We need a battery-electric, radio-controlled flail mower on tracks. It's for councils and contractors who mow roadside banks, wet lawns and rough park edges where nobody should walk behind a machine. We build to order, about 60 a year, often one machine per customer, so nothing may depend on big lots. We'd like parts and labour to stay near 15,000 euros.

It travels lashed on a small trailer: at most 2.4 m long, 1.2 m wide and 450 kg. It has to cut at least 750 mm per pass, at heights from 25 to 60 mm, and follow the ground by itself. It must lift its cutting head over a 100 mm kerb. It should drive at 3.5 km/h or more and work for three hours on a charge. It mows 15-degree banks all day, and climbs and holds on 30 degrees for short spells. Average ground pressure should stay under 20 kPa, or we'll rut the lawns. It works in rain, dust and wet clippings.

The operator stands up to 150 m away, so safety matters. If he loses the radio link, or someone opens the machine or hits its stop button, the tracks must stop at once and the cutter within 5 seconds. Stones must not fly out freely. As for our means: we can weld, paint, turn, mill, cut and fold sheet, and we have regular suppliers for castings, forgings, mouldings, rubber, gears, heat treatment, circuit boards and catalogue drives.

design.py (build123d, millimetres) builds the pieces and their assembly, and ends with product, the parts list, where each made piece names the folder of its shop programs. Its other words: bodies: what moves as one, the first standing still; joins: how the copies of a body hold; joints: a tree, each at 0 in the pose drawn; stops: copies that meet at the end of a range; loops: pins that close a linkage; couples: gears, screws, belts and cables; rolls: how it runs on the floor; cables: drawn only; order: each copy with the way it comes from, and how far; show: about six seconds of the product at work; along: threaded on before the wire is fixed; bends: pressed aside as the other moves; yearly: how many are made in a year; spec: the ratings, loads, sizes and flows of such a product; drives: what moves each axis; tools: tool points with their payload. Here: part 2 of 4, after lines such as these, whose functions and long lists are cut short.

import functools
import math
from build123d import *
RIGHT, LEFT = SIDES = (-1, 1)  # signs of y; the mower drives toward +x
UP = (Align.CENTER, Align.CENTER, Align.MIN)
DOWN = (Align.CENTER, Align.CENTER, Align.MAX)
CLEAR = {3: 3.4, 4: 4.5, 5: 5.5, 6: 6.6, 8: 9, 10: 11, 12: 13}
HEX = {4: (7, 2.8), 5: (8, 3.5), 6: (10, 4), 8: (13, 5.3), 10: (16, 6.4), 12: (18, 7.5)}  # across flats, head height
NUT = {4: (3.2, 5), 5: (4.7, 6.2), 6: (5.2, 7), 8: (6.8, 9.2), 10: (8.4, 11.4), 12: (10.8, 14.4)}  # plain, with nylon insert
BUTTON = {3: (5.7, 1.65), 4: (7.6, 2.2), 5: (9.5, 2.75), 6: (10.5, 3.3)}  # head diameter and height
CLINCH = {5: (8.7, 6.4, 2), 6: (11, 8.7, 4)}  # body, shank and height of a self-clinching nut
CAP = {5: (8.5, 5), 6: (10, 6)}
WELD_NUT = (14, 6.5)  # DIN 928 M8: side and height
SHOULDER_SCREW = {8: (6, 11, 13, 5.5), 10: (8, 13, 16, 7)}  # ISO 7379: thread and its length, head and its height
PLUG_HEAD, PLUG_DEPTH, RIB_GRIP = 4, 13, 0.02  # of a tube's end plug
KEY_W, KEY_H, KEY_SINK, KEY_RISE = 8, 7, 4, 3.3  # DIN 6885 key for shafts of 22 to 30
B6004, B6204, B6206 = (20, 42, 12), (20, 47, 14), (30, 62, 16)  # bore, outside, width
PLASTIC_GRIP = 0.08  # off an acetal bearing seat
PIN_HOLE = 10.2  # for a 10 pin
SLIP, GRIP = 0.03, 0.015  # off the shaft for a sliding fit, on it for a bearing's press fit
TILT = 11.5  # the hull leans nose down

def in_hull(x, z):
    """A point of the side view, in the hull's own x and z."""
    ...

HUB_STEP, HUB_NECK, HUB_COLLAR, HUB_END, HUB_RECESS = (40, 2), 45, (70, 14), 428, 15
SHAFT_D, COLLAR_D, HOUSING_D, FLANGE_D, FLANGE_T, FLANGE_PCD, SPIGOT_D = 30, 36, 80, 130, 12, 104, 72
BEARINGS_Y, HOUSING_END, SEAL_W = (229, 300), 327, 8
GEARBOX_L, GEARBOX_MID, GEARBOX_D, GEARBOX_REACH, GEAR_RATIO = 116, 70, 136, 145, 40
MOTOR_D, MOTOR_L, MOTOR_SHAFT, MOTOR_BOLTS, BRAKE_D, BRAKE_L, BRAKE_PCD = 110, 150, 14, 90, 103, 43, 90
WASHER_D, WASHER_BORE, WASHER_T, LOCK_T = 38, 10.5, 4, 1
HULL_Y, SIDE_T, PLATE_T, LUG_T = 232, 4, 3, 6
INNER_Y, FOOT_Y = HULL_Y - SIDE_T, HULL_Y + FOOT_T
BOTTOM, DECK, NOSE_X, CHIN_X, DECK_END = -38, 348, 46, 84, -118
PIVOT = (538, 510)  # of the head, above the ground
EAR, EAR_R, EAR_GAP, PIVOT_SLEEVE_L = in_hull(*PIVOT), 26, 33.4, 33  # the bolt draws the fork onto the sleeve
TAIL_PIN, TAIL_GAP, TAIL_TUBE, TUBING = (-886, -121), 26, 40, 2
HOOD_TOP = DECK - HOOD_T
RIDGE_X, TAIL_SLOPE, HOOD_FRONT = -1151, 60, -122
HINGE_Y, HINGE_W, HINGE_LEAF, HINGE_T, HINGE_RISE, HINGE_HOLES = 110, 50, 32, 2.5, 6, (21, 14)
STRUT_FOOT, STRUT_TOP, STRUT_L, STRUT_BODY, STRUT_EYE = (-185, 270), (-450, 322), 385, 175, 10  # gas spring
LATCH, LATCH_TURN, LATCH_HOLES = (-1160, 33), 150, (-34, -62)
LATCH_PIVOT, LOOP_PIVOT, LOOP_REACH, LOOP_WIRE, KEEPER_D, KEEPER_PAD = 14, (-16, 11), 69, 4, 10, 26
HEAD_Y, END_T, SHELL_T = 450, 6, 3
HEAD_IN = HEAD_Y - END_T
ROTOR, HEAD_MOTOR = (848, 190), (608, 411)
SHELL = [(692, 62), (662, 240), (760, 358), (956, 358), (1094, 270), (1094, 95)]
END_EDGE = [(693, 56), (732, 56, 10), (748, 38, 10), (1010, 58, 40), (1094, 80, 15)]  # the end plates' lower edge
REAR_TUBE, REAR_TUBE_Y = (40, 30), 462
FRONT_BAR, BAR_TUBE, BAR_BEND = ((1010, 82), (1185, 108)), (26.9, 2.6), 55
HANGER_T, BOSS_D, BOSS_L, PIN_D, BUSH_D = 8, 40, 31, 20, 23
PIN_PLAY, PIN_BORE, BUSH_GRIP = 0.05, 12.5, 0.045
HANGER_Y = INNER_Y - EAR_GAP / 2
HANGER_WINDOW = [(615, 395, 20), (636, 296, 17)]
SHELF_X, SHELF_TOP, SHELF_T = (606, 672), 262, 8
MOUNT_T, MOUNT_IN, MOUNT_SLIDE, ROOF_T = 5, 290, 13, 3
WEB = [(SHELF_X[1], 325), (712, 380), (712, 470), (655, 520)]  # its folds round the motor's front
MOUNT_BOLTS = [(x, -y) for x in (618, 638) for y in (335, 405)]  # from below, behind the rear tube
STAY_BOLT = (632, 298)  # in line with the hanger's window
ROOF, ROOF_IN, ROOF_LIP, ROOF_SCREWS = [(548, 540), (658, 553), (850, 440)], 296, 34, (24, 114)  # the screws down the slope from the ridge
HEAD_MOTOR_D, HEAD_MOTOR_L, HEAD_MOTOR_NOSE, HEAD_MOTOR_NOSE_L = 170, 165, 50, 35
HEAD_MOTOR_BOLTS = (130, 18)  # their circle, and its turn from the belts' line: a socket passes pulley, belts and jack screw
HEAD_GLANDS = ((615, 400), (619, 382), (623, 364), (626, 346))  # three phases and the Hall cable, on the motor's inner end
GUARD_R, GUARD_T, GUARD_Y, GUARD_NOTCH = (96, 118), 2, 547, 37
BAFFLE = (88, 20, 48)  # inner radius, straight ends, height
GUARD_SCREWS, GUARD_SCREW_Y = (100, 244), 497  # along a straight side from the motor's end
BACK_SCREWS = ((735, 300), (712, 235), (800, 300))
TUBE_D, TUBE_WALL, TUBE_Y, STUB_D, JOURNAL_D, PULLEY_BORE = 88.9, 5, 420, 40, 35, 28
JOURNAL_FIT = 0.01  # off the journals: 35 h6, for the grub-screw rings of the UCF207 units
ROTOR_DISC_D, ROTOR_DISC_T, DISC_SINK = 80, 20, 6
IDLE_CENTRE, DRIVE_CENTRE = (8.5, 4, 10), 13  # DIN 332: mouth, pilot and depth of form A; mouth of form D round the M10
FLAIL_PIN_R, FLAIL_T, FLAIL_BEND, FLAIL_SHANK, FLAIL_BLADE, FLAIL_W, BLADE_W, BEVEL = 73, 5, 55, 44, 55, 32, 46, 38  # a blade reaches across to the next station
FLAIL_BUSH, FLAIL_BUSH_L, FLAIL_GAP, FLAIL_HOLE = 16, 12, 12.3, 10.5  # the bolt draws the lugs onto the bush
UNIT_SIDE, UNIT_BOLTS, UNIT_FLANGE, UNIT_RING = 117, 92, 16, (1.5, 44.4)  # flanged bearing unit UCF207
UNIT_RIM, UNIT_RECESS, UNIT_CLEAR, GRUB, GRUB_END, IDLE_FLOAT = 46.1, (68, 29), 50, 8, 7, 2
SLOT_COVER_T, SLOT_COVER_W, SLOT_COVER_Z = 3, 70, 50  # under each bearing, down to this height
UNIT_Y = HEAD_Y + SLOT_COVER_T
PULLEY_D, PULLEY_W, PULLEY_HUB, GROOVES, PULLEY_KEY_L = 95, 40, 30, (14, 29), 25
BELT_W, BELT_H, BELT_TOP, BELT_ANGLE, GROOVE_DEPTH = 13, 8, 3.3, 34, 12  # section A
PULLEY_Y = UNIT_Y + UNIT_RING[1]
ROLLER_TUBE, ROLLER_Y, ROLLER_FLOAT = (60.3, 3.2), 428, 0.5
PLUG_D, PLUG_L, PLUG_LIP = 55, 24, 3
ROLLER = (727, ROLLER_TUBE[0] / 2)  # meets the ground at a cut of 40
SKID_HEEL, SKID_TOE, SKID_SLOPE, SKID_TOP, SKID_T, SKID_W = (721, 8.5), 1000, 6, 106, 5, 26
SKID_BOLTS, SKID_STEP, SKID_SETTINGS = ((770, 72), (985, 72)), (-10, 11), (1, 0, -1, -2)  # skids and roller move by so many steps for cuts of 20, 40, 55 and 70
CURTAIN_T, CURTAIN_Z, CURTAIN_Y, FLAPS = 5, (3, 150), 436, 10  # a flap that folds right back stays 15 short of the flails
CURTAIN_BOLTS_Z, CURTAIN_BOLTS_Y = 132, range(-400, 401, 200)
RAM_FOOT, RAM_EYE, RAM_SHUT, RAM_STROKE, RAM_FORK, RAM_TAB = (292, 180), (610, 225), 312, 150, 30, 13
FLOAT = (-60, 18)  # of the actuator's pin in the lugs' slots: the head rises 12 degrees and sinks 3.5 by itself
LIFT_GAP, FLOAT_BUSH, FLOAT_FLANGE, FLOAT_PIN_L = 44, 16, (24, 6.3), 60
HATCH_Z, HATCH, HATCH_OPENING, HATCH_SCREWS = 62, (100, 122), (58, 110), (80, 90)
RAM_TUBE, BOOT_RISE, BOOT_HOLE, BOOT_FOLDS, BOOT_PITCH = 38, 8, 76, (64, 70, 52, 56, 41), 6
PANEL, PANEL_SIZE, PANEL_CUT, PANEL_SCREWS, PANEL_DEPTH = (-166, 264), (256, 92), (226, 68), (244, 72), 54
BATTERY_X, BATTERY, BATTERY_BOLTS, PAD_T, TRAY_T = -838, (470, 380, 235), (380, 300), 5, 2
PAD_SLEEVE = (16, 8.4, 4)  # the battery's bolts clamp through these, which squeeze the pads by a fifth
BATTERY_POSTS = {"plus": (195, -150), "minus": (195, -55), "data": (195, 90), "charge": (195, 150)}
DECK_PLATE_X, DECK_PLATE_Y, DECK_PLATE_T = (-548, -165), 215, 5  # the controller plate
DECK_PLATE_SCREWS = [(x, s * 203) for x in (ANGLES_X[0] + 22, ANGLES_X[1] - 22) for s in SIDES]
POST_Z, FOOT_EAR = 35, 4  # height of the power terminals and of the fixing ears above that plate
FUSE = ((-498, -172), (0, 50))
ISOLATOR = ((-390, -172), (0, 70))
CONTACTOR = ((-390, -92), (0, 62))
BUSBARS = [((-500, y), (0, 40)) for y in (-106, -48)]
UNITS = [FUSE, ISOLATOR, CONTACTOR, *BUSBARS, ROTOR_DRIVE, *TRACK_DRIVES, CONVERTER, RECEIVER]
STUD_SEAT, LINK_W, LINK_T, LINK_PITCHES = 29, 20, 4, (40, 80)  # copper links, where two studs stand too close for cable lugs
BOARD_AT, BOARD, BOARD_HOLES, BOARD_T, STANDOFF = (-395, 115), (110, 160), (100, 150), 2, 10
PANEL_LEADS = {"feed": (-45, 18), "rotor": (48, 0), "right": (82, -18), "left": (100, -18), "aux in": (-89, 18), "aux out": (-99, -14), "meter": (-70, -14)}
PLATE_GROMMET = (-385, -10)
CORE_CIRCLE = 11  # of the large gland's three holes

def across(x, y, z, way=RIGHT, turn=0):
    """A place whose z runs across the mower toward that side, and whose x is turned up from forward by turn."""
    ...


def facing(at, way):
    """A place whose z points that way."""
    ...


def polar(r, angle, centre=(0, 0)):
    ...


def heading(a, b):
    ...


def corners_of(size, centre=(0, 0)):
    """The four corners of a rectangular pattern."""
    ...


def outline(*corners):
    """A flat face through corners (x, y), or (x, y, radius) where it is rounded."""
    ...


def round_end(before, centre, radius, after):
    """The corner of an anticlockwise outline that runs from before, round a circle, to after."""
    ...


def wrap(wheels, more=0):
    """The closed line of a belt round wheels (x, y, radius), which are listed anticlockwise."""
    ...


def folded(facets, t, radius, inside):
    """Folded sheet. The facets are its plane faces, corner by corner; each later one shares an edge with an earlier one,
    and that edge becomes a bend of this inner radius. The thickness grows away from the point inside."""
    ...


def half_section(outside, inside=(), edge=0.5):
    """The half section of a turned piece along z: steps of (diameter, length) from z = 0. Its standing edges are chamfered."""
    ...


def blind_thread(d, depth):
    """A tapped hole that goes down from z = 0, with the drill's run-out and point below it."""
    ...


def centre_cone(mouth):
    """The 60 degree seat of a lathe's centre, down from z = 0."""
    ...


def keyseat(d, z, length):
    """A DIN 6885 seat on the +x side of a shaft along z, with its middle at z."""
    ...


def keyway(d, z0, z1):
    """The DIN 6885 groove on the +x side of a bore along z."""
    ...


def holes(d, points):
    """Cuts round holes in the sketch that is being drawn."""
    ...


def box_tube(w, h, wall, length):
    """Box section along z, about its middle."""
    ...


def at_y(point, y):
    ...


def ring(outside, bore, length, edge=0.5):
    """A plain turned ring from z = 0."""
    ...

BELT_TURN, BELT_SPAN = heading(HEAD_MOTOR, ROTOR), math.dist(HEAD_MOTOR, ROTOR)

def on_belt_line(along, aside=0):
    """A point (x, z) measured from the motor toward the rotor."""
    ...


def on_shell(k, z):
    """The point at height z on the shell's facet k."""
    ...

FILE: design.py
def make_end_plate(side):
    """The rotor is lifted in through the slot, which the slot cover then shuts; the right plate also carries the motor's shelf."""
    shelf = [on_shell(1, SHELF_TOP), (SHELF_X[0], SHELF_TOP), (SHELF_X[0], SHELF_TOP - SHELF_T), on_shell(0, 205)] if side == RIGHT else [SHELL[1]]
    with BuildPart() as plate:
        with BuildSketch():
            add(outline(on_shell(0, END_EDGE[0][1]), *END_EDGE[1:], *SHELL[4:1:-1], *shelf))
            with Locations(ROTOR):
                Circle(UNIT_CLEAR / 2, mode=Mode.SUBTRACT)
                Rectangle(STUB_D + 4, ROTOR[1], align=(Align.CENTER, Align.MAX), mode=Mode.SUBTRACT)
            holes(CLEAR[12], corners_of((UNIT_BOLTS, UNIT_BOLTS), ROTOR))
            holes(CLEAR[8], SKID_BOLTS)
            if side == RIGHT:
                holes(6, BACK_SCREWS)
        extrude(amount=END_T / 2, both=True)
    return plate.part


def make_right_end_plate():
    return make_end_plate(RIGHT)


def make_left_end_plate():
    return make_end_plate(LEFT)


def make_slot_cover():
    """Clamped under a rotor bearing; its tongue shuts the end plate's slot down past the skid's top."""
    with BuildPart() as cover:
        with BuildSketch():
            RectangleRounded(UNIT_SIDE, UNIT_SIDE, (UNIT_SIDE - UNIT_BOLTS) / 2)
            RectangleRounded(SLOT_COVER_W, ROTOR[1] - SLOT_COVER_Z, 8, align=(Align.CENTER, Align.MAX))
            holes(UNIT_CLEAR, [(0, 0)])
            holes(CLEAR[12], corners_of((UNIT_BOLTS, UNIT_BOLTS)))
        extrude(amount=SLOT_COVER_T / 2, both=True)
    return cover.part


def make_rear_tube():
    return box_tube(*REAR_TUBE, TUBING, 2 * REAR_TUBE_Y)


def make_front_bar():
    """A U of tube ahead of the curtain; its legs lie along x."""
    (d, wall), leg = BAR_TUBE, math.dist(*FRONT_BAR)
    y = HEAD_Y + d / 2
    with BuildPart() as bar:
        with BuildLine():
            path = FilletPolyline((0, -y), (leg, -y), (leg, y), (0, y), radius=BAR_BEND)
        with BuildSketch(Plane((0, -y, 0), z_dir=(1, 0, 0))):
            Circle(d / 2)
            Circle(d / 2 - wall, mode=Mode.SUBTRACT)
        sweep(path=path)
    return bar.part


def make_hanger():
    """The head hangs from the hull's ears by two of these; the motor's cables pass through the window."""
    front, back = (800, SHELL[2][1]), (578, 415)
    with BuildPart() as hanger:
        with BuildSketch():
            add(outline(on_shell(0, 205), *SHELL[1:3], front, round_end(front, PIVOT, BOSS_D / 2 + 10, back), (*back, 60), (590, 296, 40)))
            add(Face(wrap(HANGER_WINDOW)), mode=Mode.SUBTRACT)
            holes(BOSS_D + 0.4, [PIVOT])
        extrude(amount=HANGER_T / 2, both=True)
    return hanger.part


def make_pivot_boss():
    return ring(BOSS_D, BUSH_D, BOSS_L)


def make_pivot_sleeve():
    return ring(PIN_D - PIN_PLAY, PIN_BORE, PIVOT_SLEEVE_L)  # the pin, clamped between the ears


def on_float(along):
    """A point (x, z) of the lugs' slot, so far ahead of the actuator's pin."""
    return polar(along, heading(RAM_FOOT, RAM_EYE), RAM_EYE)


def make_lift_lug():
    """The actuator lifts the head by the front end of the slot; lowered, it leaves the head to ride on its roller."""
    low, high, play = on_shell(0, 130), on_shell(1, 310), 0.4
    toes = [(low[0] - 10, low[1]), (high[0] - 8, high[1] + 6)]
    with BuildPart() as lug:
        with BuildSketch():
            add(outline(toes[0], low, SHELL[1], high, toes[1], round_end(toes[1], on_float(FLOAT[0]), FLOAT_BUSH, toes[0])))
            with Locations(on_float(sum(FLOAT) / 2)):
                SlotCenterToCenter(FLOAT[1] - FLOAT[0] - play, FLOAT_BUSH + play, rotation=heading(RAM_FOOT, RAM_EYE), mode=Mode.SUBTRACT)
        extrude(amount=LUG_T / 2, both=True)
    return lug.part


FLOAT_BUSH_Y = RAM_FORK / 2 + 0.2


def make_float_bush():
    """Runs in a lug's slot; its flange keeps the actuator's eye midway."""
    length = FLOAT_PIN_L / 2 - FLOAT_BUSH_Y
    with BuildPart() as bush:
        revolve(half_section([FLOAT_FLANGE, (FLOAT_BUSH, length - FLOAT_FLANGE[1])], [(PIN_HOLE, length)]), Axis.Z)
    return bush.part


def make_motor_shelf():
    with BuildPart() as shelf:
        with BuildSketch():
            front, inner = on_shell(1, SHELF_TOP - SHELF_T)[0], -HANGER_Y - HANGER_T / 2
            Polygon((SHELF_X[0], -HEAD_IN), (front, -HEAD_IN), (front, inner), (SHELF_X[0], inner), align=None)
            holes(CLEAR[8], MOUNT_BOLTS)
        extrude(amount=SHELF_T)
    return shelf.part


def make_motor_stay():
    with BuildPart() as stay:
        with BuildSketch():
            add(outline((SHELF_X[0], SHELF_TOP), (SHELF_X[1] - 4, SHELF_TOP), (SHELF_X[1] - 4, 312, 12), (SHELF_X[0], 312, 12)))
            holes(CLEAR[10], [STAY_BOLT])
        extrude(amount=SHELF_T)
    return stay.part


def motor_bolts():
    """From the motor's axis, along the belts and square to them."""
    return [polar(HEAD_MOTOR_BOLTS[0] / 2, HEAD_MOTOR_BOLTS[1] + 90 * k) for k in range(4)]


def under_roof(far, depth):
    """A point (x, z) so far down the roof's front slope from the ridge, and so deep under it."""
    slope = heading(ROOF[1], ROOF[2])
    return polar(depth, slope - 90, polar(far, slope, ROOF[1]))


def roof_screws():
    return [under_roof(far, ROOF_LIP - 12) for far in ROOF_SCREWS]


def make_motor_bracket():
    """A channel: the tall leg carries the motor in slots along the belts, the short one is bolted to the stay."""
    (back, front), base = SHELF_X, SHELF_TOP + MOUNT_T
    outer, inner = MOUNT_T - HEAD_Y, -MOUNT_IN - MOUNT_T
    eave = lambda far: polar(far, heading(ROOF[1], ROOF[0]), ROOF[1])
    tall = [(back, base), (front, base), (front, base + 20), (770, 395), under_roof(160, ROOF_T + 1), under_roof(0, ROOF_T + 1), eave(10), eave(66), HEAD_MOTOR, (back, 330)]
    short = [(back, base), (front, base), (front, 335), (back, 335)]
    with BuildPart() as bracket:
        add(folded([[(back, outer, base), (front, outer, base), (front, inner, base), (back, inner, base)],
                    [at_y(p, outer) for p in tall], [at_y(p, inner) for p in short]], MOUNT_T, MOUNT_T, (0, 0, 1000)))
        with BuildSketch(Plane.XZ.offset(-outer)):
            with Locations(HEAD_MOTOR):
                Circle(GUARD_R[0] - 2)
        extrude(amount=MOUNT_T)
        with BuildSketch(Plane.XZ.offset(-outer)):
            with Locations(HEAD_MOTOR):
                SlotCenterToCenter(2 * MOUNT_SLIDE, HEAD_MOTOR_NOSE + 1, rotation=BELT_TURN)
            with Locations(*[on_belt_line(*p) for p in motor_bolts()]):
                SlotCenterToCenter(2 * MOUNT_SLIDE, CLEAR[8], rotation=BELT_TURN)
        extrude(amount=MOUNT_T, mode=Mode.SUBTRACT)
        with Locations(*[across(x, -HEAD_Y, z) for x, z in roof_screws()]):
            Hole(6 / 2, MOUNT_T)
        with BuildSketch(Plane.XZ.offset(MOUNT_IN)):
            with Locations(HEAD_MOTOR):
                Circle(HEAD_MOTOR_D / 2 + MOUNT_SLIDE + 2)
            with Locations(STAY_BOLT):
                Circle(CLEAR[10] / 2)
        extrude(amount=MOUNT_T, mode=Mode.SUBTRACT)
        with Locations(*[(x, y, base) for x, y in MOUNT_BOLTS]):
            Hole(CLEAR[8] / 2, MOUNT_T)
    return bracket.part


def make_motor_web():
    """Closes the front of the bracket's channel and backs its tall leg right round the motor,
    which then sways at 34 Hz: between the track's 22 and the rotor's 50."""
    outer, inner, base, relief = MOUNT_T - HEAD_Y, -MOUNT_IN - MOUNT_T, SHELF_TOP + MOUNT_T, MOUNT_T + 2
    foot = [(outer, base + relief), (outer + relief, base), (inner - relief, base), (inner, base + relief)]
    facets = [[at_y(WEB[0], outer), *[(WEB[0][0], y, z) for y, z in foot], at_y(WEB[0], inner)]]
    facets += [[at_y(a, outer), at_y(a, inner), at_y(b, inner), at_y(b, outer)] for a, b in zip(WEB, WEB[1:])]
    with BuildPart() as web:
        add(folded(facets, MOUNT_T, MOUNT_T, at_y(HEAD_MOTOR, inner)))
    return web.part


def make_motor_roof():
    """Lies on the bracket's tall leg, and is screwed to it through the lip of its front slope."""
    (back, ridge, front), outer, inner, notch = ROOF, -HEAD_Y, -ROOF_IN, 8
    start = under_roof(notch, 0)
    slope = [at_y(ridge, inner), at_y(ridge, outer + notch), at_y(start, outer + notch), at_y(start, outer), at_y(front, outer), at_y(front, inner)]
    eave = polar(notch, heading(ridge, back), ridge)
    flat = [at_y(ridge, inner), at_y(ridge, outer + notch), at_y(eave, outer + notch), at_y(eave, outer - 4), at_y(back, outer - 4), at_y(back, inner)]
    lip = [at_y(p, outer) for p in (start, front, under_roof(math.dist(ridge, front) - 50, ROOF_LIP), under_roof(notch, ROOF_LIP))]
    with BuildPart() as roof:
        add(folded([slope, flat, lip], ROOF_T, ROOF_T, at_y(HEAD_MOTOR, inner)))
        with Locations(*[across(x, outer - ROOF_T, z) for x, z in roof_screws()]):
            Hole(CLEAR[6] / 2, ROOF_T)
    return roof.part


# The guard's pieces are drawn with the motor at their origin and the rotor along x
GUARD_WHEELS = [(0, 0, GUARD_R[0]), (BELT_SPAN, 0, GUARD_R[1])]
GUARD_SIDE = math.degrees(math.acos((GUARD_R[0] - GUARD_R[1]) / BELT_SPAN))  # the way a straight side faces
GUARD_DEPTH = GUARD_Y - HEAD_Y


def guard_screws(out):
    """Places on the rim's two straight sides, out beyond its inner face."""
    return [facing((*polar(along, s * (GUARD_SIDE - 90), polar(GUARD_R[0] + out, s * GUARD_SIDE)), GUARD_SCREW_Y - HEAD_Y), (*polar(1, s * GUARD_SIDE), 0))
            for s in SIDES for along in GUARD_SCREWS]


def in_guard(point):
    return polar(math.dist(point, HEAD_MOTOR), heading(HEAD_MOTOR, point) - BELT_TURN)


def make_guard_back():
    """Closes the guard toward the head; the guard is screwed to its two flanges."""
    touch = {s: [polar(r, s * GUARD_SIDE, (x, y)) for x, y, r in GUARD_WHEELS] for s in SIDES}
    top = GUARD_SCREW_Y - HEAD_Y + 14
    flanges = [[(*a, 0), (*b, 0), (*b, top), (*a, top)] for a, b in touch.values()]
    with BuildPart() as back:
        add(folded([[(*p, 0) for p in touch[RIGHT] + touch[LEFT][::-1]], *flanges], GUARD_T, GUARD_T, (0, 0, -1)))
        with BuildSketch():
            for x, y, r in GUARD_WHEELS:
                with Locations((x, y)):
                    Circle(r - 5)
        extrude(amount=GUARD_T)
        with BuildSketch():
            Circle(HEAD_MOTOR_BOLTS[0] / 2 + 9)
            with Locations(*motor_bolts()):
                SlotCenterToCenter(2 * MOUNT_SLIDE, 19)
            with Locations(Location((BELT_SPAN, 0), -BELT_TURN)):
                RectangleRounded(UNIT_SIDE + 4, UNIT_SIDE + 4, 14)
                Rectangle(SLOT_COVER_W + 4, ROTOR[1], align=(Align.CENTER, Align.MAX))
            with Locations(*map(in_guard, BACK_SCREWS)):
                Circle(CLEAR[6] / 2)
        extrude(amount=GUARD_T, mode=Mode.SUBTRACT)
        with Locations(*guard_screws(0)):
            Hole(CLINCH[6][1] / 2, GUARD_T)
    return back.part


def make_guard_baffle():
    """A rolled strip behind the rim's notch: air passes it, a finger doesn't."""
    r, legs, height = BAFFLE
    with BuildPart() as baffle:
        with BuildSketch():
            Circle(r + GUARD_T)
            Circle(r, mode=Mode.SUBTRACT)
            split(bisect_by=Plane.YZ, keep=Keep.BOTTOM)
            with Locations(*[(legs / 2, s * (r + GUARD_T / 2)) for s in SIDES]):
                Rectangle(legs, GUARD_T)
        extrude(amount=height)
    return baffle.part


def make_guard_rim():
    """One rolled strip, welded at the middle of its upper side and cut back over the motor's end."""
    low, (first, last), ramp = SLOT_COVER_T + 1, (128, 200), 22
    with BuildPart() as rim:
        extrude(Pos(0, 0, low) * Face(wrap(GUARD_WHEELS, GUARD_T), [wrap(GUARD_WHEELS)]), GUARD_DEPTH - low, dir=(0, 0, 1))
        with Locations(Location(polar(BELT_SPAN / 2, GUARD_SIDE - 90, polar(GUARD_R[0], GUARD_SIDE)), GUARD_SIDE)):
            Box(4 * GUARD_T, 0.4, 4 * GUARD_DEPTH, mode=Mode.SUBTRACT)
        with BuildSketch():
            add(outline((0, 0), *[polar(2 * GUARD_R[0], first + (last - first) * k / 4) for k in range(5)]))
        extrude(amount=low + GUARD_NOTCH, mode=Mode.SUBTRACT)
        for end, way in ((first, -1), (last, 1)):
            half = GUARD_R[0] * math.sin(math.radians(ramp / 2))
            with BuildSketch(Plane((0, 0, low), x_dir=(*polar(1, end + way * ramp / 2 + 90), 0), z_dir=(*polar(1, end + way * ramp / 2), 0))):
                add(outline((way * half, 0), (-way * half, GUARD_NOTCH), (-way * 2 * half, GUARD_NOTCH), (-way * 2 * half, 0)))
            extrude(amount=GUARD_R[0] + 10, mode=Mode.SUBTRACT)
        with Locations(*guard_screws(GUARD_T)):
            Hole(CLEAR[6] / 2, GUARD_T)
    return rim.part


def make_guard_face():
    with BuildPart() as face:
        extrude(Face(wrap(GUARD_WHEELS, GUARD_T / 2)), GUARD_T, dir=(0, 0, 1))
    return face.part


def groove_half_width(depth):
    return BELT_W / 2 - depth * math.tan(math.radians(BELT_ANGLE / 2))


def make_pulley():
    rim = PULLEY_D / 2 + BELT_TOP
    with BuildPart() as pulley:  # two grooves of section A, and a recess for the shaft's bolt
        revolve(half_section([(2 * rim, PULLEY_W)], [(PULLEY_BORE, PULLEY_HUB), (WASHER_D + 4, PULLEY_W - PULLEY_HUB)]), Axis.Z)
        with BuildSketch(Plane.XZ):
            with Locations(*[(rim, z) for z in GROOVES]):
                Polygon(*[(-depth, s * groove_half_width(depth)) for depth, s in ((0, -1), (0, 1), (GROOVE_DEPTH, 1), (GROOVE_DEPTH, -1))], align=None)
        revolve(axis=Axis.Z, mode=Mode.SUBTRACT)
        add(keyway(PULLEY_BORE, 0, PULLEY_W), mode=Mode.SUBTRACT)
    return pulley.part


def make_v_belt():
    rim = PULLEY_D / 2 + BELT_TOP
    with BuildPart() as belt:
        with BuildSketch(Plane.YZ):
            Polygon(*[(rim - depth, s * groove_half_width(depth)) for depth, s in ((0, -1), (0, 1), (BELT_H, 1), (BELT_H, -1))], align=None)
        sweep(path=wrap([(0, 0, rim), (BELT_SPAN, 0, rim)]))
    return belt.part


def make_rotor_tube():
    """Bored at both ends for the discs."""
    seat = (ROTOR_DISC_D, ROTOR_DISC_T + DISC_SINK)
    with BuildPart() as tube:
        revolve(half_section([(TUBE_D, 2 * TUBE_Y)], [seat, (TUBE_D - 2 * TUBE_WALL, 2 * (TUBE_Y - seat[1])), seat]), Axis.Z)
    return tube.part


def make_rotor_disc():
    return ring(ROTOR_DISC_D - SLIP, STUB_D, ROTOR_DISC_T, 0.8)


STUB_Y = TUBE_Y - ROTOR_DISC_T - DISC_SINK
STUB_L, JOURNAL_L = UNIT_Y + UNIT_RING[0] - STUB_Y, UNIT_RING[1] - UNIT_RING[0]
IDLE_STUB = [(STUB_D - SLIP, STUB_L - IDLE_FLOAT), (JOURNAL_D - JOURNAL_FIT, JOURNAL_L + 2 * IDLE_FLOAT)]
DRIVE_STUB = [(STUB_D - SLIP, STUB_L), (JOURNAL_D - JOURNAL_FIT, JOURNAL_L - 0.5), (PULLEY_BORE - SLIP, PULLEY_HUB - 0.5)]
PULLEY_KEY_Z = PULLEY_HUB / 2 - 0.5


def make_idle_stub():
    """Its shoulder stands clear of the bearing, which takes up the welded housing's tolerance."""
    (mouth, pilot, depth), end = IDLE_CENTRE, sum(length for _, length in IDLE_STUB)
    with BuildPart() as stub:
        revolve(half_section(IDLE_STUB, edge=0.8), Axis.Z)
        with Locations((0, 0, end)):
            Hole(pilot / 2, depth)
            add(centre_cone(mouth), mode=Mode.SUBTRACT)
    return stub.part


def make_drive_stub():
    with BuildPart() as stub:
        revolve(half_section(DRIVE_STUB, edge=0.8), Axis.Z)
        add(keyseat(PULLEY_BORE, PULLEY_Y + PULLEY_KEY_Z - STUB_Y, PULLEY_KEY_L), mode=Mode.SUBTRACT)
        with Locations((0, 0, sum(length for _, length in DRIVE_STUB))):
            add([blind_thread(10, 22), centre_cone(DRIVE_CENTRE)], mode=Mode.SUBTRACT)
    return stub.part

def make_flail_lug():
    feet = [polar(TUBE_D / 2, s * 30) for s in SIDES]
    with BuildPart() as lug:
        with BuildSketch():
            add(outline(feet[0], round_end(feet[0], (FLAIL_PIN_R, 0), 15, feet[1]), feet[1]))
            holes(TUBE_D, [(0, 0)])
            holes(FLAIL_HOLE, [(FLAIL_PIN_R, 0)])
        extrude(amount=LUG_T / 2, both=True)
    return lug.part


def make_flail_bush():
    return ring(FLAIL_BUSH, PIN_HOLE, FLAIL_BUSH_L, 0.5)


def flail_eye():
    """The middle of the eye on the face that meets the other flail of the pair: x points to the blade, z through the metal."""
    along, out = (Vector(at_y(polar(1, FLAIL_BEND + turn), 0)) for turn in (0, 90))
    return Plane(-along * FLAIL_SHANK + out * FLAIL_T, x_dir=along, z_dir=-out)


def flail_blank():
    """Half of a Y: the blade lies flat, and the shank is bent away from it."""
    eye = polar(FLAIL_SHANK, 180 + FLAIL_BEND)
    half = [(0, FLAIL_W / 2), (10, FLAIL_W / 2), (17, BLADE_W / 2), (FLAIL_BLADE, BLADE_W / 2)]
    with BuildPart() as flail:
        add(folded([[(x, y, 0) for x, y in half] + [(x, -y, 0) for x, y in half[::-1]],
                    [(0, FLAIL_W / 2, 0), (0, -FLAIL_W / 2, 0), at_y(eye, -FLAIL_W / 2), at_y(eye, FLAIL_W / 2)]], FLAIL_T, 3 * FLAIL_T, (0, 0, -1)))
        with BuildSketch(flail_eye()):
            Circle(FLAIL_W / 2)
        extrude(amount=FLAIL_T)
        with Locations(flail_eye()):
            Cylinder(FLAIL_BUSH / 2 + 0.2, 3 * FLAIL_T, mode=Mode.SUBTRACT)
    return flail.part


def make_flail():
    """Both edges of the blade are bevelled, so that a worn flail can be turned round."""
    land = BLADE_W / 2 - FLAIL_T / math.tan(math.radians(BEVEL))
    with BuildPart() as flail:
        add(flail_blank())
        with BuildSketch(Plane.YZ):
            Polygon((BLADE_W / 2, 0), (BLADE_W / 2, FLAIL_T), (land, FLAIL_T), align=None)
            mirror(about=Plane.YZ)
        extrude(amount=FLAIL_BLADE, mode=Mode.SUBTRACT)
    return flail.part


def make_roller_tube():
    """Bored at both ends for the plugs."""
    (d, wall), seat = ROLLER_TUBE, (PLUG_D, PLUG_L + 1)
    with BuildPart() as tube:
        revolve(half_section([(d, 2 * ROLLER_Y)], [seat, (d - 2 * wall, 2 * (ROLLER_Y - seat[1])), seat]), Axis.Z)
    return tube.part


def make_roller_plug():
    """Pressed into the roller's end; holds a 6004 bearing."""
    _, seat, width = B6004
    with BuildPart() as plug:
        revolve(half_section([(PLUG_D + 0.1, PLUG_L), (ROLLER_TUBE[0] - 0.3, PLUG_LIP)], [(36, PLUG_L + PLUG_LIP - width), (seat - PLASTIC_GRIP, width)], 0.6), Axis.Z)
    return plug.part


def make_roller_stub():
    collar = HEAD_IN - SKID_T - ROLLER_Y - PLUG_LIP - ROLLER_FLOAT
    with BuildPart() as stub:
        revolve(half_section([(B6004[0] - SLIP, B6004[2] + 2 + ROLLER_FLOAT), (26, collar)]), Axis.Z)
        Hole(10 / 2)
    return stub.part


def make_right_skid():
    """Carries the roller inside the end plate. Its sole is turned out, and ramps down to the roller so that it climbs an edging."""
    heel, root, outer = SKID_HEEL, -HEAD_IN, -HEAD_IN - SKID_W
    toe, knee = ((x, heel[1] + (x - heel[0]) * math.tan(math.radians(SKID_SLOPE))) for x in (SKID_TOE, SKID_TOE + 12))
    tip, fold = polar(34, 30, knee), [at_y(knee, root - 8), at_y(knee, outer)]
    upright = [heel, toe, (SKID_TOE + 10, 66), (SKID_TOE - 24, SKID_TOP), (738, SKID_TOP), (709, 38), (709, 24)]
    with BuildPart() as skid:
        add(folded([[at_y(heel, root), at_y(toe, root), at_y(toe, root - 8), *fold, at_y(heel, outer)], [at_y(p, root) for p in upright],
                    [*fold, at_y(tip, outer), at_y(tip, root - 8)]], SKID_T, SKID_T, (heel[0], outer, 1000)))
        with Locations(*[across(x - k * SKID_STEP[0], root, z - k * SKID_STEP[1]) for x, z in SKID_BOLTS for k in SKID_SETTINGS]):
            Hole(CLEAR[8] / 2, SKID_T)
        with Locations(across(*at_y(ROLLER, root))):
            Hole(CLEAR[10] / 2, SKID_T)
    return skid.part


def make_left_skid():
    with BuildPart() as skid:
        add(mirror(make_right_skid(), Plane.XZ, mode=Mode.PRIVATE))
    return skid.part


def make_curtain():
    """Rubber flaps that stop thrown stones."""
    (low, top), width = CURTAIN_Z, 2 * CURTAIN_Y
    with BuildPart() as curtain:
        with BuildSketch():
            with Locations((0, (low + top) / 2)):
                Rectangle(width, top - low)
            with Locations((0, low)):
                with GridLocations(width / FLAPS, 0, FLAPS - 1, 1):
                    SlotOverall(2 * (SHELL[-1][1] - low - 5), 5, rotation=90, mode=Mode.SUBTRACT)
            holes(CLEAR[6], [(y, CURTAIN_BOLTS_Z) for y in CURTAIN_BOLTS_Y])
        extrude(amount=CURTAIN_T)
    return curtain.part


def make_curtain_strip():
    with BuildPart() as strip:
        with BuildSketch():
            RectangleRounded(2 * CURTAIN_Y, 30, 4)
            holes(CLEAR[6], [(y, 0) for y in CURTAIN_BOLTS_Y])
        extrude(amount=PLATE_T)
    return strip.part


# ================================================================ Battery bay and controller plate
def make_battery_pad():
    with BuildPart() as pad:
        with BuildSketch():
            RectangleRounded(BATTERY[0] - 20, 60, 8)
            holes(PAD_SLEEVE[0] + 1, [(s * BATTERY_BOLTS[0] / 2, 0) for s in SIDES])
        extrude(amount=PAD_T)
    return pad.part


def make_battery_tray():
    half, length = BATTERY[1] / 2 + 3, BATTERY[0] / 2
    section = [(-half, 40), (-half, TRAY_T), (half, TRAY_T), (half, 40)]
    with BuildPart() as tray:
        add(folded([[(-length, *a), (length, *a), (length, *b), (-length, *b)] for a, b in zip(section, section[1:])], TRAY_T, TRAY_T, (0, 0, 20)))
        with BuildSketch():
            RectangleRounded(BATTERY[0] - 120, BATTERY[1] - 170, 30)
            with Locations(*corners_of(BATTERY_BOLTS)):
                Circle(CLEAR[8] / 2)
        extrude(amount=TRAY_T, mode=Mode.SUBTRACT)
    return tray.part


def unit_screws(unit):
    (x, y), (dx, dy) = unit
    return [(x + s * dx / 2, y + s * dy / 2) for s in SIDES]


def board_holes(centre=(0, 0)):
    return [(centre[0] + i * BOARD_HOLES[0] / 2, centre[1] + j * BOARD_HOLES[1] / 2) for i in SIDES for j in (-1, 0, 1)]


def make_controller_plate():
    """Carries the switchgear and spreads the controllers' heat."""
    back, front = DECK_PLATE_X
    with BuildPart() as plate:
        with BuildSketch():
            add(outline((back, -DECK_PLATE_Y, 8), (front, -DECK_PLATE_Y, 8), (front, DECK_PLATE_Y, 8), (back, DECK_PLATE_Y, 8)))
            with Locations((front, 2)):
                RectangleRounded(84, 40, 5, mode=Mode.SUBTRACT)  # for the gas spring's lug
            holes(CLEAR[6], DECK_PLATE_SCREWS)
            holes(4, [p for unit in UNITS for p in unit_screws(unit)])
            holes(3, board_holes(BOARD_AT))
            holes(30, [PLATE_GROMMET])
        extrude(amount=DECK_PLATE_T)
    return plate.part


def make_supervisor_board():
    with BuildPart() as board:
        with BuildSketch():
            Rectangle(*BOARD)
            holes(3.2, board_holes())
        extrude(amount=BOARD_T)
    return board.part


# ================================================================ Standard parts
def hexagon(flats, height):
    """A hexagon from z = 0 with its top corners turned off."""
    with BuildPart() as head:
        with BuildSketch():
            RegularPolygon(flats / 2, 6, major_radius=False)
        extrude(amount=height)
        Cone(flats / 2 + height * math.sqrt(3), flats / 2, height, align=UP, mode=Mode.INTERSECT)
    return head.part


def shank(d, length):
    """From z = 0 down."""
    with BuildPart() as rod:
        Cylinder(d / 2, length, align=DOWN)
        chamfer(rod.edges().sort_by(Axis.Z)[0], 0.1 * d)
    return rod.part


@functools.cache
def make_hex_bolt(d, length):
    with BuildPart() as bolt:
        add([hexagon(*HEX[d]), shank(d, length)])
    return bolt.part


def make_flange_bolt(d, length):
    with BuildPart() as bolt:  # DIN 6921, with its washer forged on
        add([hexagon(HEX[d][0], d), shank(d, length)])
        Cylinder(1.1 * d, 1.8, align=UP)
    return bolt.part


def make_nut(d):
    with BuildPart() as nut:
        add(hexagon(HEX[d][0], NUT[d][0]))
        Hole(d / 2)
    return nut.part


@functools.cache
def make_lock_nut(d):
    with BuildPart() as nut:
        add(hexagon(HEX[d][0], NUT[d][0]))
        Cylinder(0.46 * HEX[d][0], NUT[d][1], align=UP)
        Hole(d / 2)
    return nut.part


def socket_screw(d, length, head, height, rounding):
    with BuildPart() as screw:
        Cylinder(head / 2, height, align=UP)
        fillet(screw.edges().sort_by(Axis.Z)[-1], rounding)
        add(shank(d, length))
        with BuildSketch(Plane.XY.offset(height)):
            RegularPolygon(0.3 * d, 6, major_radius=False)
        extrude(amount=-0.6 * height, mode=Mode.SUBTRACT)
    return screw.part


@functools.cache
def make_button_screw(d, length):
    return socket_screw(d, length, *BUTTON[d], 0.8 * BUTTON[d][1])


def make_cap_screw(d, length):
    return socket_screw(d, length, *CAP[d], 0.1 * d)


def make_shoulder_screw(d, length):
    thread, threaded, head, height = SHOULDER_SCREW[d]
    with BuildPart() as screw:
        add(socket_screw(thread, length + threaded, head, height, 0.8))
        Cylinder((d - SLIP) / 2, length, align=DOWN)
    return screw.part


def make_key(length):
    with BuildPart() as key:  # lies on x = 0, along z
        with BuildSketch(Plane.YZ):
            SlotOverall(length, KEY_W, rotation=90)
        extrude(amount=KEY_H)
    return key.part


def raceway(size, gap=0):
    d, width = size[0] + 0.32 * (size[1] - size[0]) + gap, size[2]
    return [(d, (width - gap) / 2 - 3), (d + 6, 6 + gap), (d, (width - gap) / 2 - 3)]


def make_inner_ring(size):
    with BuildPart() as race:
        revolve(half_section(raceway(size), [(size[0], size[2])], 0.3), Axis.Z)
    return race.part


def make_outer_ring(size):
    with BuildPart() as race:
        revolve(half_section([size[1:]], raceway(size, 0.1), 0.3), Axis.Z)
    return race.part


def make_o_ring(bore, cord):
    with BuildPart() as seal:
        Torus((bore + cord) / 2, cord / 2)
    return seal.part


def make_wheel_cap():
    with BuildPart() as cap:  # pushed into the 47 bore, which it enters by 4
        revolve(half_section([(B6204[1], 4), (52, 7)], [(42, 9.5), (0, 1.5)], 0.6), Axis.Z)
    return cap.part


def make_shaft_seal():
    r, outer = HUB_NECK / 2, B6206[1] / 2
    with BuildPart() as seal:
        with BuildSketch(Plane.XZ):
            Polygon((outer, 0), (outer, SEAL_W), (r + 1.5, SEAL_W), (r + 1.5, 5), (r, 2), (r + 2, 0.4), (r + 3, 2), (r + 3, 5.5), (outer - 2.5, 5.5), (outer - 2.5, 0), align=None)
        revolve(axis=Axis.Z)
    return seal.part


def make_clinch_nut(d):
    body, neck, height = CLINCH[d]
    with BuildPart() as nut:
        Cylinder(body / 2, height, align=UP)
        Cylinder(neck / 2, 0.9, align=DOWN)
        Hole(d / 2)
    return nut.part


def make_weld_nut():
    side, height = WELD_NUT
    with BuildPart() as nut:
        Box(side, side, height, align=UP)
        Hole(8 / 2)
    return nut.part


def ribbed_plug(section, wall):
    """Its head stands on z = 0; section gives the tube's outline, set in by so much. Its oversize ribs are drawn as the tube's wall folds them back."""
    with BuildPart() as plug:
        extrude(section(0), PLUG_HEAD)
        fillet(plug.edges().group_by(Axis.Z)[-1], 1.6)
        extrude(section(wall + 1.2), -PLUG_DEPTH)
        for k in range(1, 5):
            extrude(Pos(0, 0, -2.8 * k) * section(wall - RIB_GRIP), 0.9)
        extrude(section(wall + 2.8), -PLUG_DEPTH, mode=Mode.SUBTRACT)
    return plug.part


def make_tube_plug(w, h, wall):
    return ribbed_plug(lambda inset: outline(*[(i * (w / 2 - inset), j * (h / 2 - inset), max(2 * wall - inset, 0.5)) for i, j in ((-1, -1), (1, -1), (1, 1), (-1, 1))]), wall)


def make_bar_plug():
    return ribbed_plug(lambda inset: Face(Wire.make_circle(BAR_TUBE[0] / 2 - inset)), BAR_TUBE[1])


def make_deck_seal():
    """Stuck under the deck's edge; the hood's front edge shuts on its bead."""
    under = DECK - PLATE_T
    with BuildPart() as seal:
        with BuildSketch(Plane.XZ):
            add(outline((DECK_END + 12, under), (HOOD_FRONT - 3, under), (HOOD_FRONT - 4, HOOD_TOP + 1), (HOOD_FRONT - 10, HOOD_TOP + 1),
                        (HOOD_FRONT - 11, under - 3), (DECK_END + 12, under - 3)))
        extrude(amount=INNER_Y - 1, both=True)
    return seal.part


def make_standoff():
    with BuildPart() as standoff:
        add([hexagon(5.5, STANDOFF), shank(3, 5)])
        with Locations((0, 0, STANDOFF)):
            Hole(3 / 2, 7)
    return standoff.part


def make_grommet():
    with BuildPart() as grommet:
        revolve(half_section([(36, 2), (30, DECK_PLATE_T), (36, 2)], [(24, DECK_PLATE_T + 4)]), Axis.Z)
    return grommet.part


def make_ram_boot():
    """A bellows that is buttoned into the hatch, whose back is at z = 0, and whose neck is stretched over the actuator's tube."""
    foot, slope, bead, wall = in_hull(*RAM_FOOT), heading(RAM_FOOT, RAM_EYE) + TILT, 2, 2.5

    def section(k):  # on the tube's axis, and turned square to it fold by fold
        out, lean = PLATE_T + bead + k * BOOT_PITCH, slope * min(k / len(BOOT_FOLDS), 1)
        rise = foot[1] + (CHIN_X + out - foot[0]) * math.tan(math.radians(slope)) - HATCH_Z - BOOT_RISE
        return Plane((0, rise if k else 0, out), x_dir=(1, 0, 0), z_dir=(0, *polar(1, 90 - lean)))

    with BuildPart() as boot:
        for inset, mode in ((0, Mode.ADD), (wall, Mode.SUBTRACT)):
            for k, d in enumerate((BOOT_HOLE, *BOOT_FOLDS, BOOT_FOLDS[-1])):
                with BuildSketch(section(k)):
                    Circle(d / 2 - inset)
            loft(ruled=True, mode=mode)
        add(Pos(0, 0, -bead) * half_section([(BOOT_HOLE + 8, bead), (BOOT_HOLE, PLATE_T), (BOOT_HOLE + 8, bead)], [(BOOT_HOLE - 2 * wall, PLATE_T + 2 * bead)], 0))
        revolve(axis=Axis.Z)
    return boot.part


def gland_holes(cores):
    return [polar(CORE_CIRCLE / 2, 360 * k / cores) for k in range(cores)] if cores > 1 else [(0, 0)]


def make_gland(thread, cable, cores=1):
    with BuildPart() as gland:
        add([hexagon(thread + 5, 6), shank(thread, 11)])
        Cylinder(thread / 2 + 2, thread, align=UP)
        fillet(gland.edges().sort_by(Axis.Z)[-1], 4)
        with Locations(*gland_holes(cores)):
            Hole(cable / 2 + 0.1)
    return gland.part


@functools.cache
def make_panel_nut(thread):
    with BuildPart() as nut:
        add(hexagon(thread + 6, 5))
        Hole(thread / 2)
    return nut.part


def make_unit_housing():
    """Flanged bearing unit UCF207 with its outer ring; the flange's back is at z = 0."""
    with BuildPart() as housing:
        with BuildSketch():
            RectangleRounded(UNIT_SIDE, UNIT_SIDE, (UNIT_SIDE - UNIT_BOLTS) / 2)
            holes(14, corners_of((UNIT_BOLTS, UNIT_BOLTS)))
        extrude(amount=UNIT_FLANGE)
        with Locations((0, 0, UNIT_FLANGE)):
            Cone(44.5, 41.5, 18, align=UP)
        with Locations(facing((0, 0, 26), (1, 0, 0))):
            Cylinder(3.5, 52, align=UP)  # grease nipple
        Hole(UNIT_RIM / 2 + 0.05)
        with Locations((0, 0, -9), (0, 0, UNIT_RECESS[1])):
            Cylinder(UNIT_RECESS[0] / 2, 18, align=UP, mode=Mode.SUBTRACT)
    return housing.part


def grub_places(r):
    """At that radius on the axes of the ring's two grub screws, with z pointing out."""
    return [facing((*polar(r, a), UNIT_RING[1] - UNIT_RING[0] - GRUB_END), (*polar(1, a), 0)) for a in (90, 210)]


def make_unit_ring():
    with BuildPart() as race:
        add(ring(UNIT_RIM, JOURNAL_D, UNIT_RING[1] - UNIT_RING[0], 0.4))
        with Locations(*grub_places(UNIT_RIM / 2)):
            Hole(GRUB / 2, GRUB)
    return race.part


def make_grub_screw():
    with BuildPart() as screw:
        add(shank(GRUB, GRUB))
        with BuildSketch():
            RegularPolygon(GRUB / 4, 6, major_radius=False)
        extrude(amount=-3, mode=Mode.SUBTRACT)
    return screw.part


def make_unit_cap():
    with BuildPart() as cap:  # over the rotor's free end
        revolve(half_section([(UNIT_RECESS[0], 24)], [(UNIT_RECESS[0] - 5, 21.5), (0, 2.5)], 1), Axis.Z)
    return cap.part


GEARBOX_AXIS = facing((0, 0, -GEARBOX_MID), (1, 0, 0))  # toward the motor


def make_gearbox_case():
    """Bevel stage with a planetary stage ahead of it; the flange at z = 0 is bolted to the hull's side."""
    with BuildPart() as case:
        Cylinder(FLANGE_D / 2, FLANGE_T, align=DOWN)
        Cylinder(42, GEARBOX_MID, align=DOWN)
        with Locations((0, 0, -GEARBOX_MID)):
            Cylinder(GEARBOX_D / 2, 2 * (GEARBOX_L - GEARBOX_MID - 1))
        chamfer(case.edges().filter_by(GeomType.CIRCLE).filter_by(lambda e: e.radius > FLANGE_D / 2 + 1), 6)
        with Locations(GEARBOX_AXIS):
            Cylinder(38, GEARBOX_REACH, align=UP)
        with BuildSketch(Plane(GEARBOX_AXIS).offset(GEARBOX_REACH)):
            RectangleRounded(MOTOR_D, MOTOR_D, 10)
            holes(6, corners_of((MOTOR_BOLTS, MOTOR_BOLTS)))
        extrude(amount=-12)
        with Locations(GEARBOX_AXIS):
            Cylinder(12, GEARBOX_REACH, align=UP, mode=Mode.SUBTRACT)
        with Locations(GEARBOX_AXIS * Pos(0, 0, 97)):
            Cylinder(31, 24.4, mode=Mode.SUBTRACT)
        with Locations((0, 0, -GEARBOX_MID)):
            Cylinder(58, 60.4, mode=Mode.SUBTRACT)
        Hole(45.1 / 2)
        with PolarLocations(FLANGE_PCD / 2, 4, 45):
            Hole(10 / 2, FLANGE_T)
    return case.part


def make_gearbox_output():
    with BuildPart() as sleeve:
        with Locations((0, 0, BEARINGS_Y[0] - INNER_Y)):
            Cylinder(45 / 2, GEARBOX_L + 1, align=DOWN)
            Cylinder(24, 1.2, align=DOWN, mode=Mode.SUBTRACT)
            Cylinder(20, 1.2, align=DOWN)
        with Locations((0, 0, -GEARBOX_MID - 30)):
            Cone(56, 52, 18, align=UP)  # the crown wheel
        Hole(SHAFT_D / 2)
        add(keyway(SHAFT_D, -GEARBOX_L, 2), mode=Mode.SUBTRACT)
    return sleeve.part


def make_gearbox_input():
    with BuildPart() as pinion:  # along z, from 40 off the output's axis
        revolve(half_section([(23.9, 85 - 40), (60, 24), (23.9, GEARBOX_REACH - 110)], [(0, GEARBOX_REACH - 72), (MOTOR_SHAFT, 31)]), Axis.Z)
        with Locations((0, 0, 9)):
            Cylinder(13, 18, mode=Mode.SUBTRACT)
        with Locations((0, 0, 9)):
            Cone(9, 11.5, 18)
        with Locations((0, 0, GEARBOX_REACH - 41)):
            Box(MOTOR_SHAFT / 2 + 2.3, 5, 31, align=(Align.MIN, Align.CENTER, Align.MAX), mode=Mode.SUBTRACT)  # keyway
    return pinion.part


def finned_barrel(d, length, count):
    with BuildPart() as barrel:
        with BuildSketch():
            Circle(d / 2 - 8)
            with PolarLocations(d / 2 - 5, count):
                Rectangle(10, 4)
        extrude(amount=length)
    return barrel.part


MOTOR_LEADS = ((68, 9, 27), (68, -9, 27))  # where the phases and the Hall cable leave the terminal box


def make_track_motor():
    with BuildPart() as motor:
        with BuildSketch():
            RectangleRounded(MOTOR_D, MOTOR_D, 10)
            holes(CLEAR[6], corners_of((MOTOR_BOLTS, MOTOR_BOLTS)))
        extrude(amount=10)
        add(finned_barrel(MOTOR_D - 1, MOTOR_L, 20))
        with Locations((0, 0, MOTOR_L)):
            Cylinder(MOTOR_D / 2, 20, align=DOWN)
            with PolarLocations(BRAKE_PCD / 2, 3, 60):
                Hole(5 / 2, 15)
        with Locations((62, 0, 60)):
            Box(34, 44, 50)
        with Locations(*MOTOR_LEADS):
            Cylinder(7.5, 10, align=UP)
        with Locations((0, 0, 24)):
            Cylinder(29, 102, align=UP, mode=Mode.SUBTRACT)
        Hole(MOTOR_SHAFT / 2 + 0.05)
    return motor.part


def make_track_motor_rotor():
    with BuildPart() as rotor:  # its shaft begins 28 inside the gearbox
        revolve(half_section([(MOTOR_SHAFT, 28 + 24.1), (56, 101.8), (MOTOR_SHAFT, MOTOR_L + 20 - 125.9)]), Axis.Z)
        with BuildSketch(Plane.YZ):
            for z, length in ((14, 22), (28 + MOTOR_L + 10, 16)):
                with Locations((0, z)):
                    SlotOverall(length, 5, rotation=90)  # keys for the gearbox and the brake
        extrude(amount=MOTOR_SHAFT / 2 + 2)
    return rotor.part


BRAKE_LEAD = facing((BRAKE_D / 2 + 4, 0, 25), (1, 0, 0))


def make_brake_body():
    with BuildPart() as body:  # coil and armature, on three sleeves
        with Locations((0, 0, 7)):
            Cylinder(BRAKE_D / 2, BRAKE_L - 7, align=UP)
        chamfer(body.edges().sort_by(Axis.Z)[-1], 1)
        with PolarLocations(BRAKE_PCD / 2, 3, 60):
            Cylinder(4.5, 8, align=UP)
            Hole(5.3 / 2)
        with Locations(BRAKE_LEAD):
            Cylinder(4, 6, align=DOWN)
        Hole(15.5)
    return body.part


def make_brake_disc():
    with BuildPart() as disc:
        revolve(half_section([(79, 6.8), (30, 13)], [(MOTOR_SHAFT, 19.8)]), Axis.Z)
        Box(MOTOR_SHAFT / 2 + 2.3, 5, 20, align=(Align.MIN, Align.CENTER, Align.MIN), mode=Mode.SUBTRACT)  # keyway
    return disc.part


def make_head_motor():
    """Its mounting face is at z = 0."""
    with BuildPart() as motor:
        with Locations((0, 0, -HEAD_MOTOR_L + 10)):
            add(finned_barrel(HEAD_MOTOR_D - 1, HEAD_MOTOR_L - 20, 24))
        Cylinder(HEAD_MOTOR_D / 2, 20, align=DOWN)
        with Locations((0, 0, -HEAD_MOTOR_L)):
            Cylinder(HEAD_MOTOR_D / 2, 24, align=UP)
        chamfer(motor.edges().sort_by(Axis.Z)[0], 10)
        Cylinder(HEAD_MOTOR_NOSE / 2, HEAD_MOTOR_NOSE_L, align=UP)
        with Locations(*[(*in_guard(p), -HEAD_MOTOR_L) for p in HEAD_GLANDS]):
            Cylinder(8, 18, align=DOWN)
        with Locations(*motor_bolts()):
            Hole(8 / 2, 18)
        with Locations((0, 0, -25)):
            Cylinder(46, 110, align=DOWN, mode=Mode.SUBTRACT)
        with Locations((0, 0, HEAD_MOTOR_NOSE_L)):
            Hole(JOURNAL_D / 2 + 0.05, HEAD_MOTOR_L + HEAD_MOTOR_NOSE_L - 10)
    return motor.part


MOTOR_FACE = HEAD_Y - MOUNT_T
MOTOR_SHOULDER = PULLEY_Y - MOTOR_FACE
MOTOR_END = MOTOR_SHOULDER + PULLEY_HUB - 1


def make_head_motor_rotor():
    with BuildPart() as rotor:
        with Locations((0, 0, MOTOR_SHOULDER)):
            Cylinder(JOURNAL_D / 2, MOTOR_SHOULDER + HEAD_MOTOR_L - 12, align=DOWN)
        Cylinder((PULLEY_BORE - SLIP) / 2, MOTOR_END, align=UP)
        with Locations((0, 0, -25.1)):
            Cylinder(45, 109.8, align=DOWN)
        add([keyseat(PULLEY_BORE, MOTOR_SHOULDER + PULLEY_KEY_Z, PULLEY_KEY_L), Pos(0, 0, MOTOR_END) * blind_thread(10, 22)], mode=Mode.SUBTRACT)
    return rotor.part


def fork_eye():
    """The actuator's eye at the origin, on a neck toward +z, slotted for a tab."""
    with BuildPart() as eye:
        with BuildSketch(Plane.XZ):
            Circle(12.5)
            Rectangle(25, 20, align=(Align.CENTER, Align.MIN))
            holes(PIN_HOLE, [(0, 0)])
        extrude(amount=RAM_FORK / 2, both=True)
        Box(40, LUG_T + 0.4, 2 * (RAM_TAB + 3), mode=Mode.SUBTRACT)
    return eye.part


RAM_LEAD = (-46, 0, 8)


def make_ram_housing():
    with BuildPart() as housing:  # the rear pin is at the origin, the motor lies beside the tube
        add(fork_eye())
        with BuildSketch(Plane.XY.offset(20)):
            with Locations((-23, 0)):
                SlotCenterToCenter(46, 52)
        extrude(amount=43)
        with Locations((0, 0, 63)):
            Cylinder(RAM_TUBE / 2, RAM_SHUT - 86, align=UP)
        with Locations((-46, 0, 63)):
            Cylinder(21, 92, align=UP)
        with Locations(RAM_LEAD):
            Cylinder(5, 13, align=UP)
        with Locations((0, 0, RAM_SHUT)):
            Hole(12.6, RAM_SHUT - 61)
    return housing.part


def make_ram_rod():
    with BuildPart() as rod:  # its pin is at the origin
        add(fork_eye())
        with Locations((0, 0, 19)):
            Cylinder(12.4, RAM_SHUT - 82, align=UP)
    return rod.part


# ================================================================ Bought fittings
def strut_eye():
    with BuildPart() as eye:
        with BuildSketch(Plane.XZ):
            Circle(8)
            Rectangle(10, 21, align=(Align.CENTER, Align.MIN))
            holes(8.1, [(0, 0)])
        extrude(amount=STRUT_EYE / 2 - 0.2, both=True)
    return eye.part


def make_strut_tube():
    with BuildPart() as tube:
        add(strut_eye())
        with Locations((0, 0, 20)):
            Cylinder(9, STRUT_BODY, align=UP)
        with Locations((0, 0, 20 + STRUT_BODY)):
            Hole(4.05, 10)
        with Locations((0, 0, 26)):
            Cylinder(7.5, STRUT_BODY - 16, align=UP, mode=Mode.SUBTRACT)
    return tube.part


def make_strut_rod():
    piston = STRUT_L - STRUT_BODY - 10
    with BuildPart() as rod:
        add(strut_eye())
        with Locations((0, 0, 20)):
            Cylinder(4, piston - 20, align=UP)
        with Locations((0, 0, piston)):
            Cylinder(7.4, 8, align=UP)
    return rod.part


def hinge_leaf(way, knuckles):
    """The pin's axis is y; knuckles are (middle, width) along it."""
    with BuildPart() as leaf:
        with BuildSketch(Plane.XY.offset(-HINGE_RISE)):
            with Locations((way * (HINGE_LEAF + 6) / 2, 0)):
                RectangleRounded(HINGE_LEAF - 6, HINGE_W, 1)
            for y, width in knuckles:
                with Locations((way * 4, y)):
                    Rectangle(8, width)
            holes(CLEAR[5], [(way * HINGE_HOLES[0], s * HINGE_HOLES[1]) for s in SIDES])
        extrude(amount=HINGE_T)
        for y, width in knuckles:
            with Locations(across(0, y, 0)):
                Cylinder(5, width)
    return leaf.part


def make_fixed_leaf():
    with BuildPart() as leaf:
        add(hinge_leaf(1, [(s * 18, 12) for s in SIDES]))
        with Locations(across(0, 0, 0)):
            Cylinder(2.5, HINGE_W)
    return leaf.part


def make_hood_leaf():
    with BuildPart() as leaf:
        add(hinge_leaf(-1, [(0, 23.6)]))
        with Locations(across(0, 0, 0)):
            Hole(2.55)
    return leaf.part


def make_latch_base():
    """Adjustable toggle latch: the lever's pivot stands over the origin, and the loop reaches toward +x."""
    with BuildPart() as base:
        with BuildSketch():
            add(outline((-74, -9, 4), (8, -9), (8, 9), (-74, 9, 4)))
            holes(CLEAR[5], [(x, 0) for x in LATCH_HOLES])
        extrude(amount=2)
        with BuildSketch(Plane.XZ):
            add(outline((-8, 0), (8, 0), round_end((8, 0), (0, LATCH_PIVOT), 5.5, (-8, 0))))
        extrude(amount=9, both=True)
        with Locations((0, 0, 2)):
            Box(20, 14, 30, align=UP, mode=Mode.SUBTRACT)
        with Locations(*[across(0, s * 8, LATCH_PIVOT, s) for s in SIDES]):
            Cylinder(2.5, 5, align=UP)  # rivets
    return base.part


def make_latch_lever():
    top = LATCH_PIVOT + 8
    with BuildPart() as lever:
        with BuildSketch(Plane.XZ):
            add(outline((-100, top), (-100, top - 6, 2), (-22, 2, 6), (8, LATCH_PIVOT - 7, 5), (8, top, 6)))
            holes(5.1, [(0, LATCH_PIVOT)])
            holes(8.1, [LOOP_PIVOT])
        extrude(amount=11.2, both=True)
        with Locations((-50, 0, top - 2)):
            Box(130, 18.4, 30, align=DOWN, mode=Mode.SUBTRACT)
        with Locations((0, 0, top)):
            Box(54, 18.4, 10, mode=Mode.SUBTRACT)
        with Locations(*[(x, 0, top) for x in LATCH_HOLES]):
            Hole(5.2, 2)
    return lever.part


def make_latch_loop():
    (x, z), apex = LOOP_PIVOT, 24
    with BuildPart() as loop:
        with BuildLine():
            path = FilletPolyline((apex, 0, z), (LOOP_REACH, -26, z), (LOOP_REACH, 26, z), radius=6, close=True)
        with BuildSketch(Plane(path @ 0, z_dir=path % 0)):
            Circle(LOOP_WIRE / 2)
        sweep(path=path)
        with Locations(facing((x - 5, 0, z), (1, 0, 0))):
            Cylinder(2.5, apex - x + 11.5, align=UP)
        with Locations(across(x, 0, z)):
            Cylinder(4, 24)
    return loop.part


def make_panel_case():
    (w, h), (cut_w, cut_h) = PANEL_SIZE, PANEL_CUT
    with BuildPart() as case:
        with BuildSketch():
            RectangleRounded(w, h, 4)
            holes(CLEAR[4], corners_of(PANEL_SCREWS))
        extrude(amount=7)
        with BuildSketch():
            RectangleRounded(cut_w - 1, cut_h - 1, 3)
        extrude(amount=-PANEL_DEPTH)
        with Locations((0, 0, 7)):
            Box(cut_w - 6, cut_h - 6, PANEL_DEPTH + 4, align=DOWN, mode=Mode.SUBTRACT)
        with Locations(*[(*p, -PANEL_DEPTH) for p in PANEL_LEADS.values()]):
            Cylinder(8, 3, align=DOWN)  # terminals
    return case.part


def make_panel_lid():
    w, h = PANEL_CUT[0] + 6, PANEL_SIZE[1] - 10
    with BuildPart() as lid:
        Box(w, h, 10, align=UP)
        chamfer(lid.edges().group_by(Axis.Z)[-1], 2)
        Box(w - 6, h - 6, 7.5, align=UP, mode=Mode.SUBTRACT)
        with Locations(*[facing((x, h / 2, 4), (1, 0, 0)) for x in (-85, 0, 85)]):
            Cylinder(3.8, 16)  # hinge knuckles
        with Locations((0, -h / 2, 7)):
            Box(26, 8, 4)  # catch
    return lid.part


def make_breakers():
    """Seven modules of 18 on a 35 rail."""
    with BuildPart() as row:
        with GridLocations(17.8, 0, 7, 1):
            Box(17.8, 60, 36, align=UP)
            Box(16.8, 45, PANEL_DEPTH - 4, align=UP)
            with Locations((0, 6, PANEL_DEPTH - 4)):
                Box(10, 7, 11, align=UP)
    return row.part


def make_meter():
    with BuildPart() as meter:
        Box(72, 50, PANEL_DEPTH + 2, align=UP)
        with Locations((0, 0, PANEL_DEPTH + 2)):
            Box(58, 34, 2, mode=Mode.SUBTRACT)
    return meter.part


def make_battery():
    length, width, height = BATTERY
    with BuildPart() as pack:
        with BuildSketch():
            RectangleRounded(length, width, 10)
        extrude(amount=height)
        chamfer(pack.edges().group_by(Axis.Z)[-1], 6)
        with BuildSketch(Plane.XY.offset(height - 30)):  # the lid's seam
            RectangleRounded(length, width, 10)
            RectangleRounded(length - 3, width - 3, 9, mode=Mode.SUBTRACT)
        extrude(amount=2, mode=Mode.SUBTRACT)
        with Locations(*[(x, 0, height) for x in (-130, 90)]):  # handles
            Box(18, 130, 26, align=UP)
            Box(18, 106, 16, align=UP, mode=Mode.SUBTRACT)
        with Locations(*[(*p, height) for p in BATTERY_POSTS.values()]):
            Cylinder(14, 5, align=UP)
            Cylinder(6, 20, align=UP)
        with Locations(*[facing((*p, 0), (0, 0, -1)) for p in corners_of(BATTERY_BOLTS)]):
            Hole(8 / 2, 20)
    return pack.part


def cased(unit, length, width, height, posts=()):
    """A unit's case on the controller plate, with its two fixing ears and its terminal studs along x."""
    with BuildPart() as case:
        with BuildSketch():
            RectangleRounded(length, width, 4)
        extrude(amount=height)
        ears = unit_screws(((0, 0), unit[1]))
        with BuildSketch():
            with Locations(*[(x, y - math.copysign(4, y)) for x, y in ears]):
                SlotCenterToCenter(8, 12, rotation=90)
            holes(CLEAR[4], ears)
        extrude(amount=FOOT_EAR)
        for x in posts:
            with Locations((x, 0, height)):
                add(hexagon(13, STUD_SEAT - height))
                Cylinder(4, POST_Z + 6 - height, align=UP)
    return case.part


FUSE_POSTS, SWITCH_POSTS, BUS_POSTS = (-26, 26), (-42, 42), (-30, -10, 10, 30)
ROTOR_DRIVE_H, TRACK_DRIVE_H, PLUG_H = 50, 42, 8
DRIVE_PLUGS = {"plus": (58, -18), "minus": (-58, -18), "phases": (58, 14), "hall": (36, 14), "bus": (-58, 14)}
ROTOR_PHASES = [(DRIVE_PLUGS["phases"][0], DRIVE_PLUGS["phases"][1] + 18 * k) for k in range(3)]  # a stud for each core


def make_link(pitch):
    with BuildPart() as link:
        with BuildSketch():
            SlotCenterToCenter(pitch, LINK_W)
            holes(CLEAR[8], [(s * pitch / 2, 0) for s in SIDES])
        extrude(amount=LINK_T)
    return link.part


def make_fuse_holder():
    with BuildPart() as holder:
        add(cased(FUSE, 80, 34, 24, FUSE_POSTS))
        Box(28, 20, POST_Z + 5, align=UP)
    return holder.part


def make_isolator():
    with BuildPart() as isolator:
        add(cased(ISOLATOR, 104, 56, 24, SWITCH_POSTS))
        Cylinder(26, 48, align=UP)
    return isolator.part

def make_isolator_knob():
    with BuildPart() as knob:
        Cone(23, 21, 10, align=UP)
        Box(12, 42, 26, align=UP)
        fillet(knob.edges().group_by(Axis.Z)[-1], 3)
    return knob.part


def make_contactor():
    with BuildPart() as contactor:
        add(cased(CONTACTOR, 104, 48, 24, SWITCH_POSTS))
        Cylinder(23, 54, align=UP)
        Box(14, 10, 62, align=UP)  # the coil's plug
    return contactor.part


def make_busbar():
    return cased(BUSBARS[0], 84, 26, 24, BUS_POSTS)
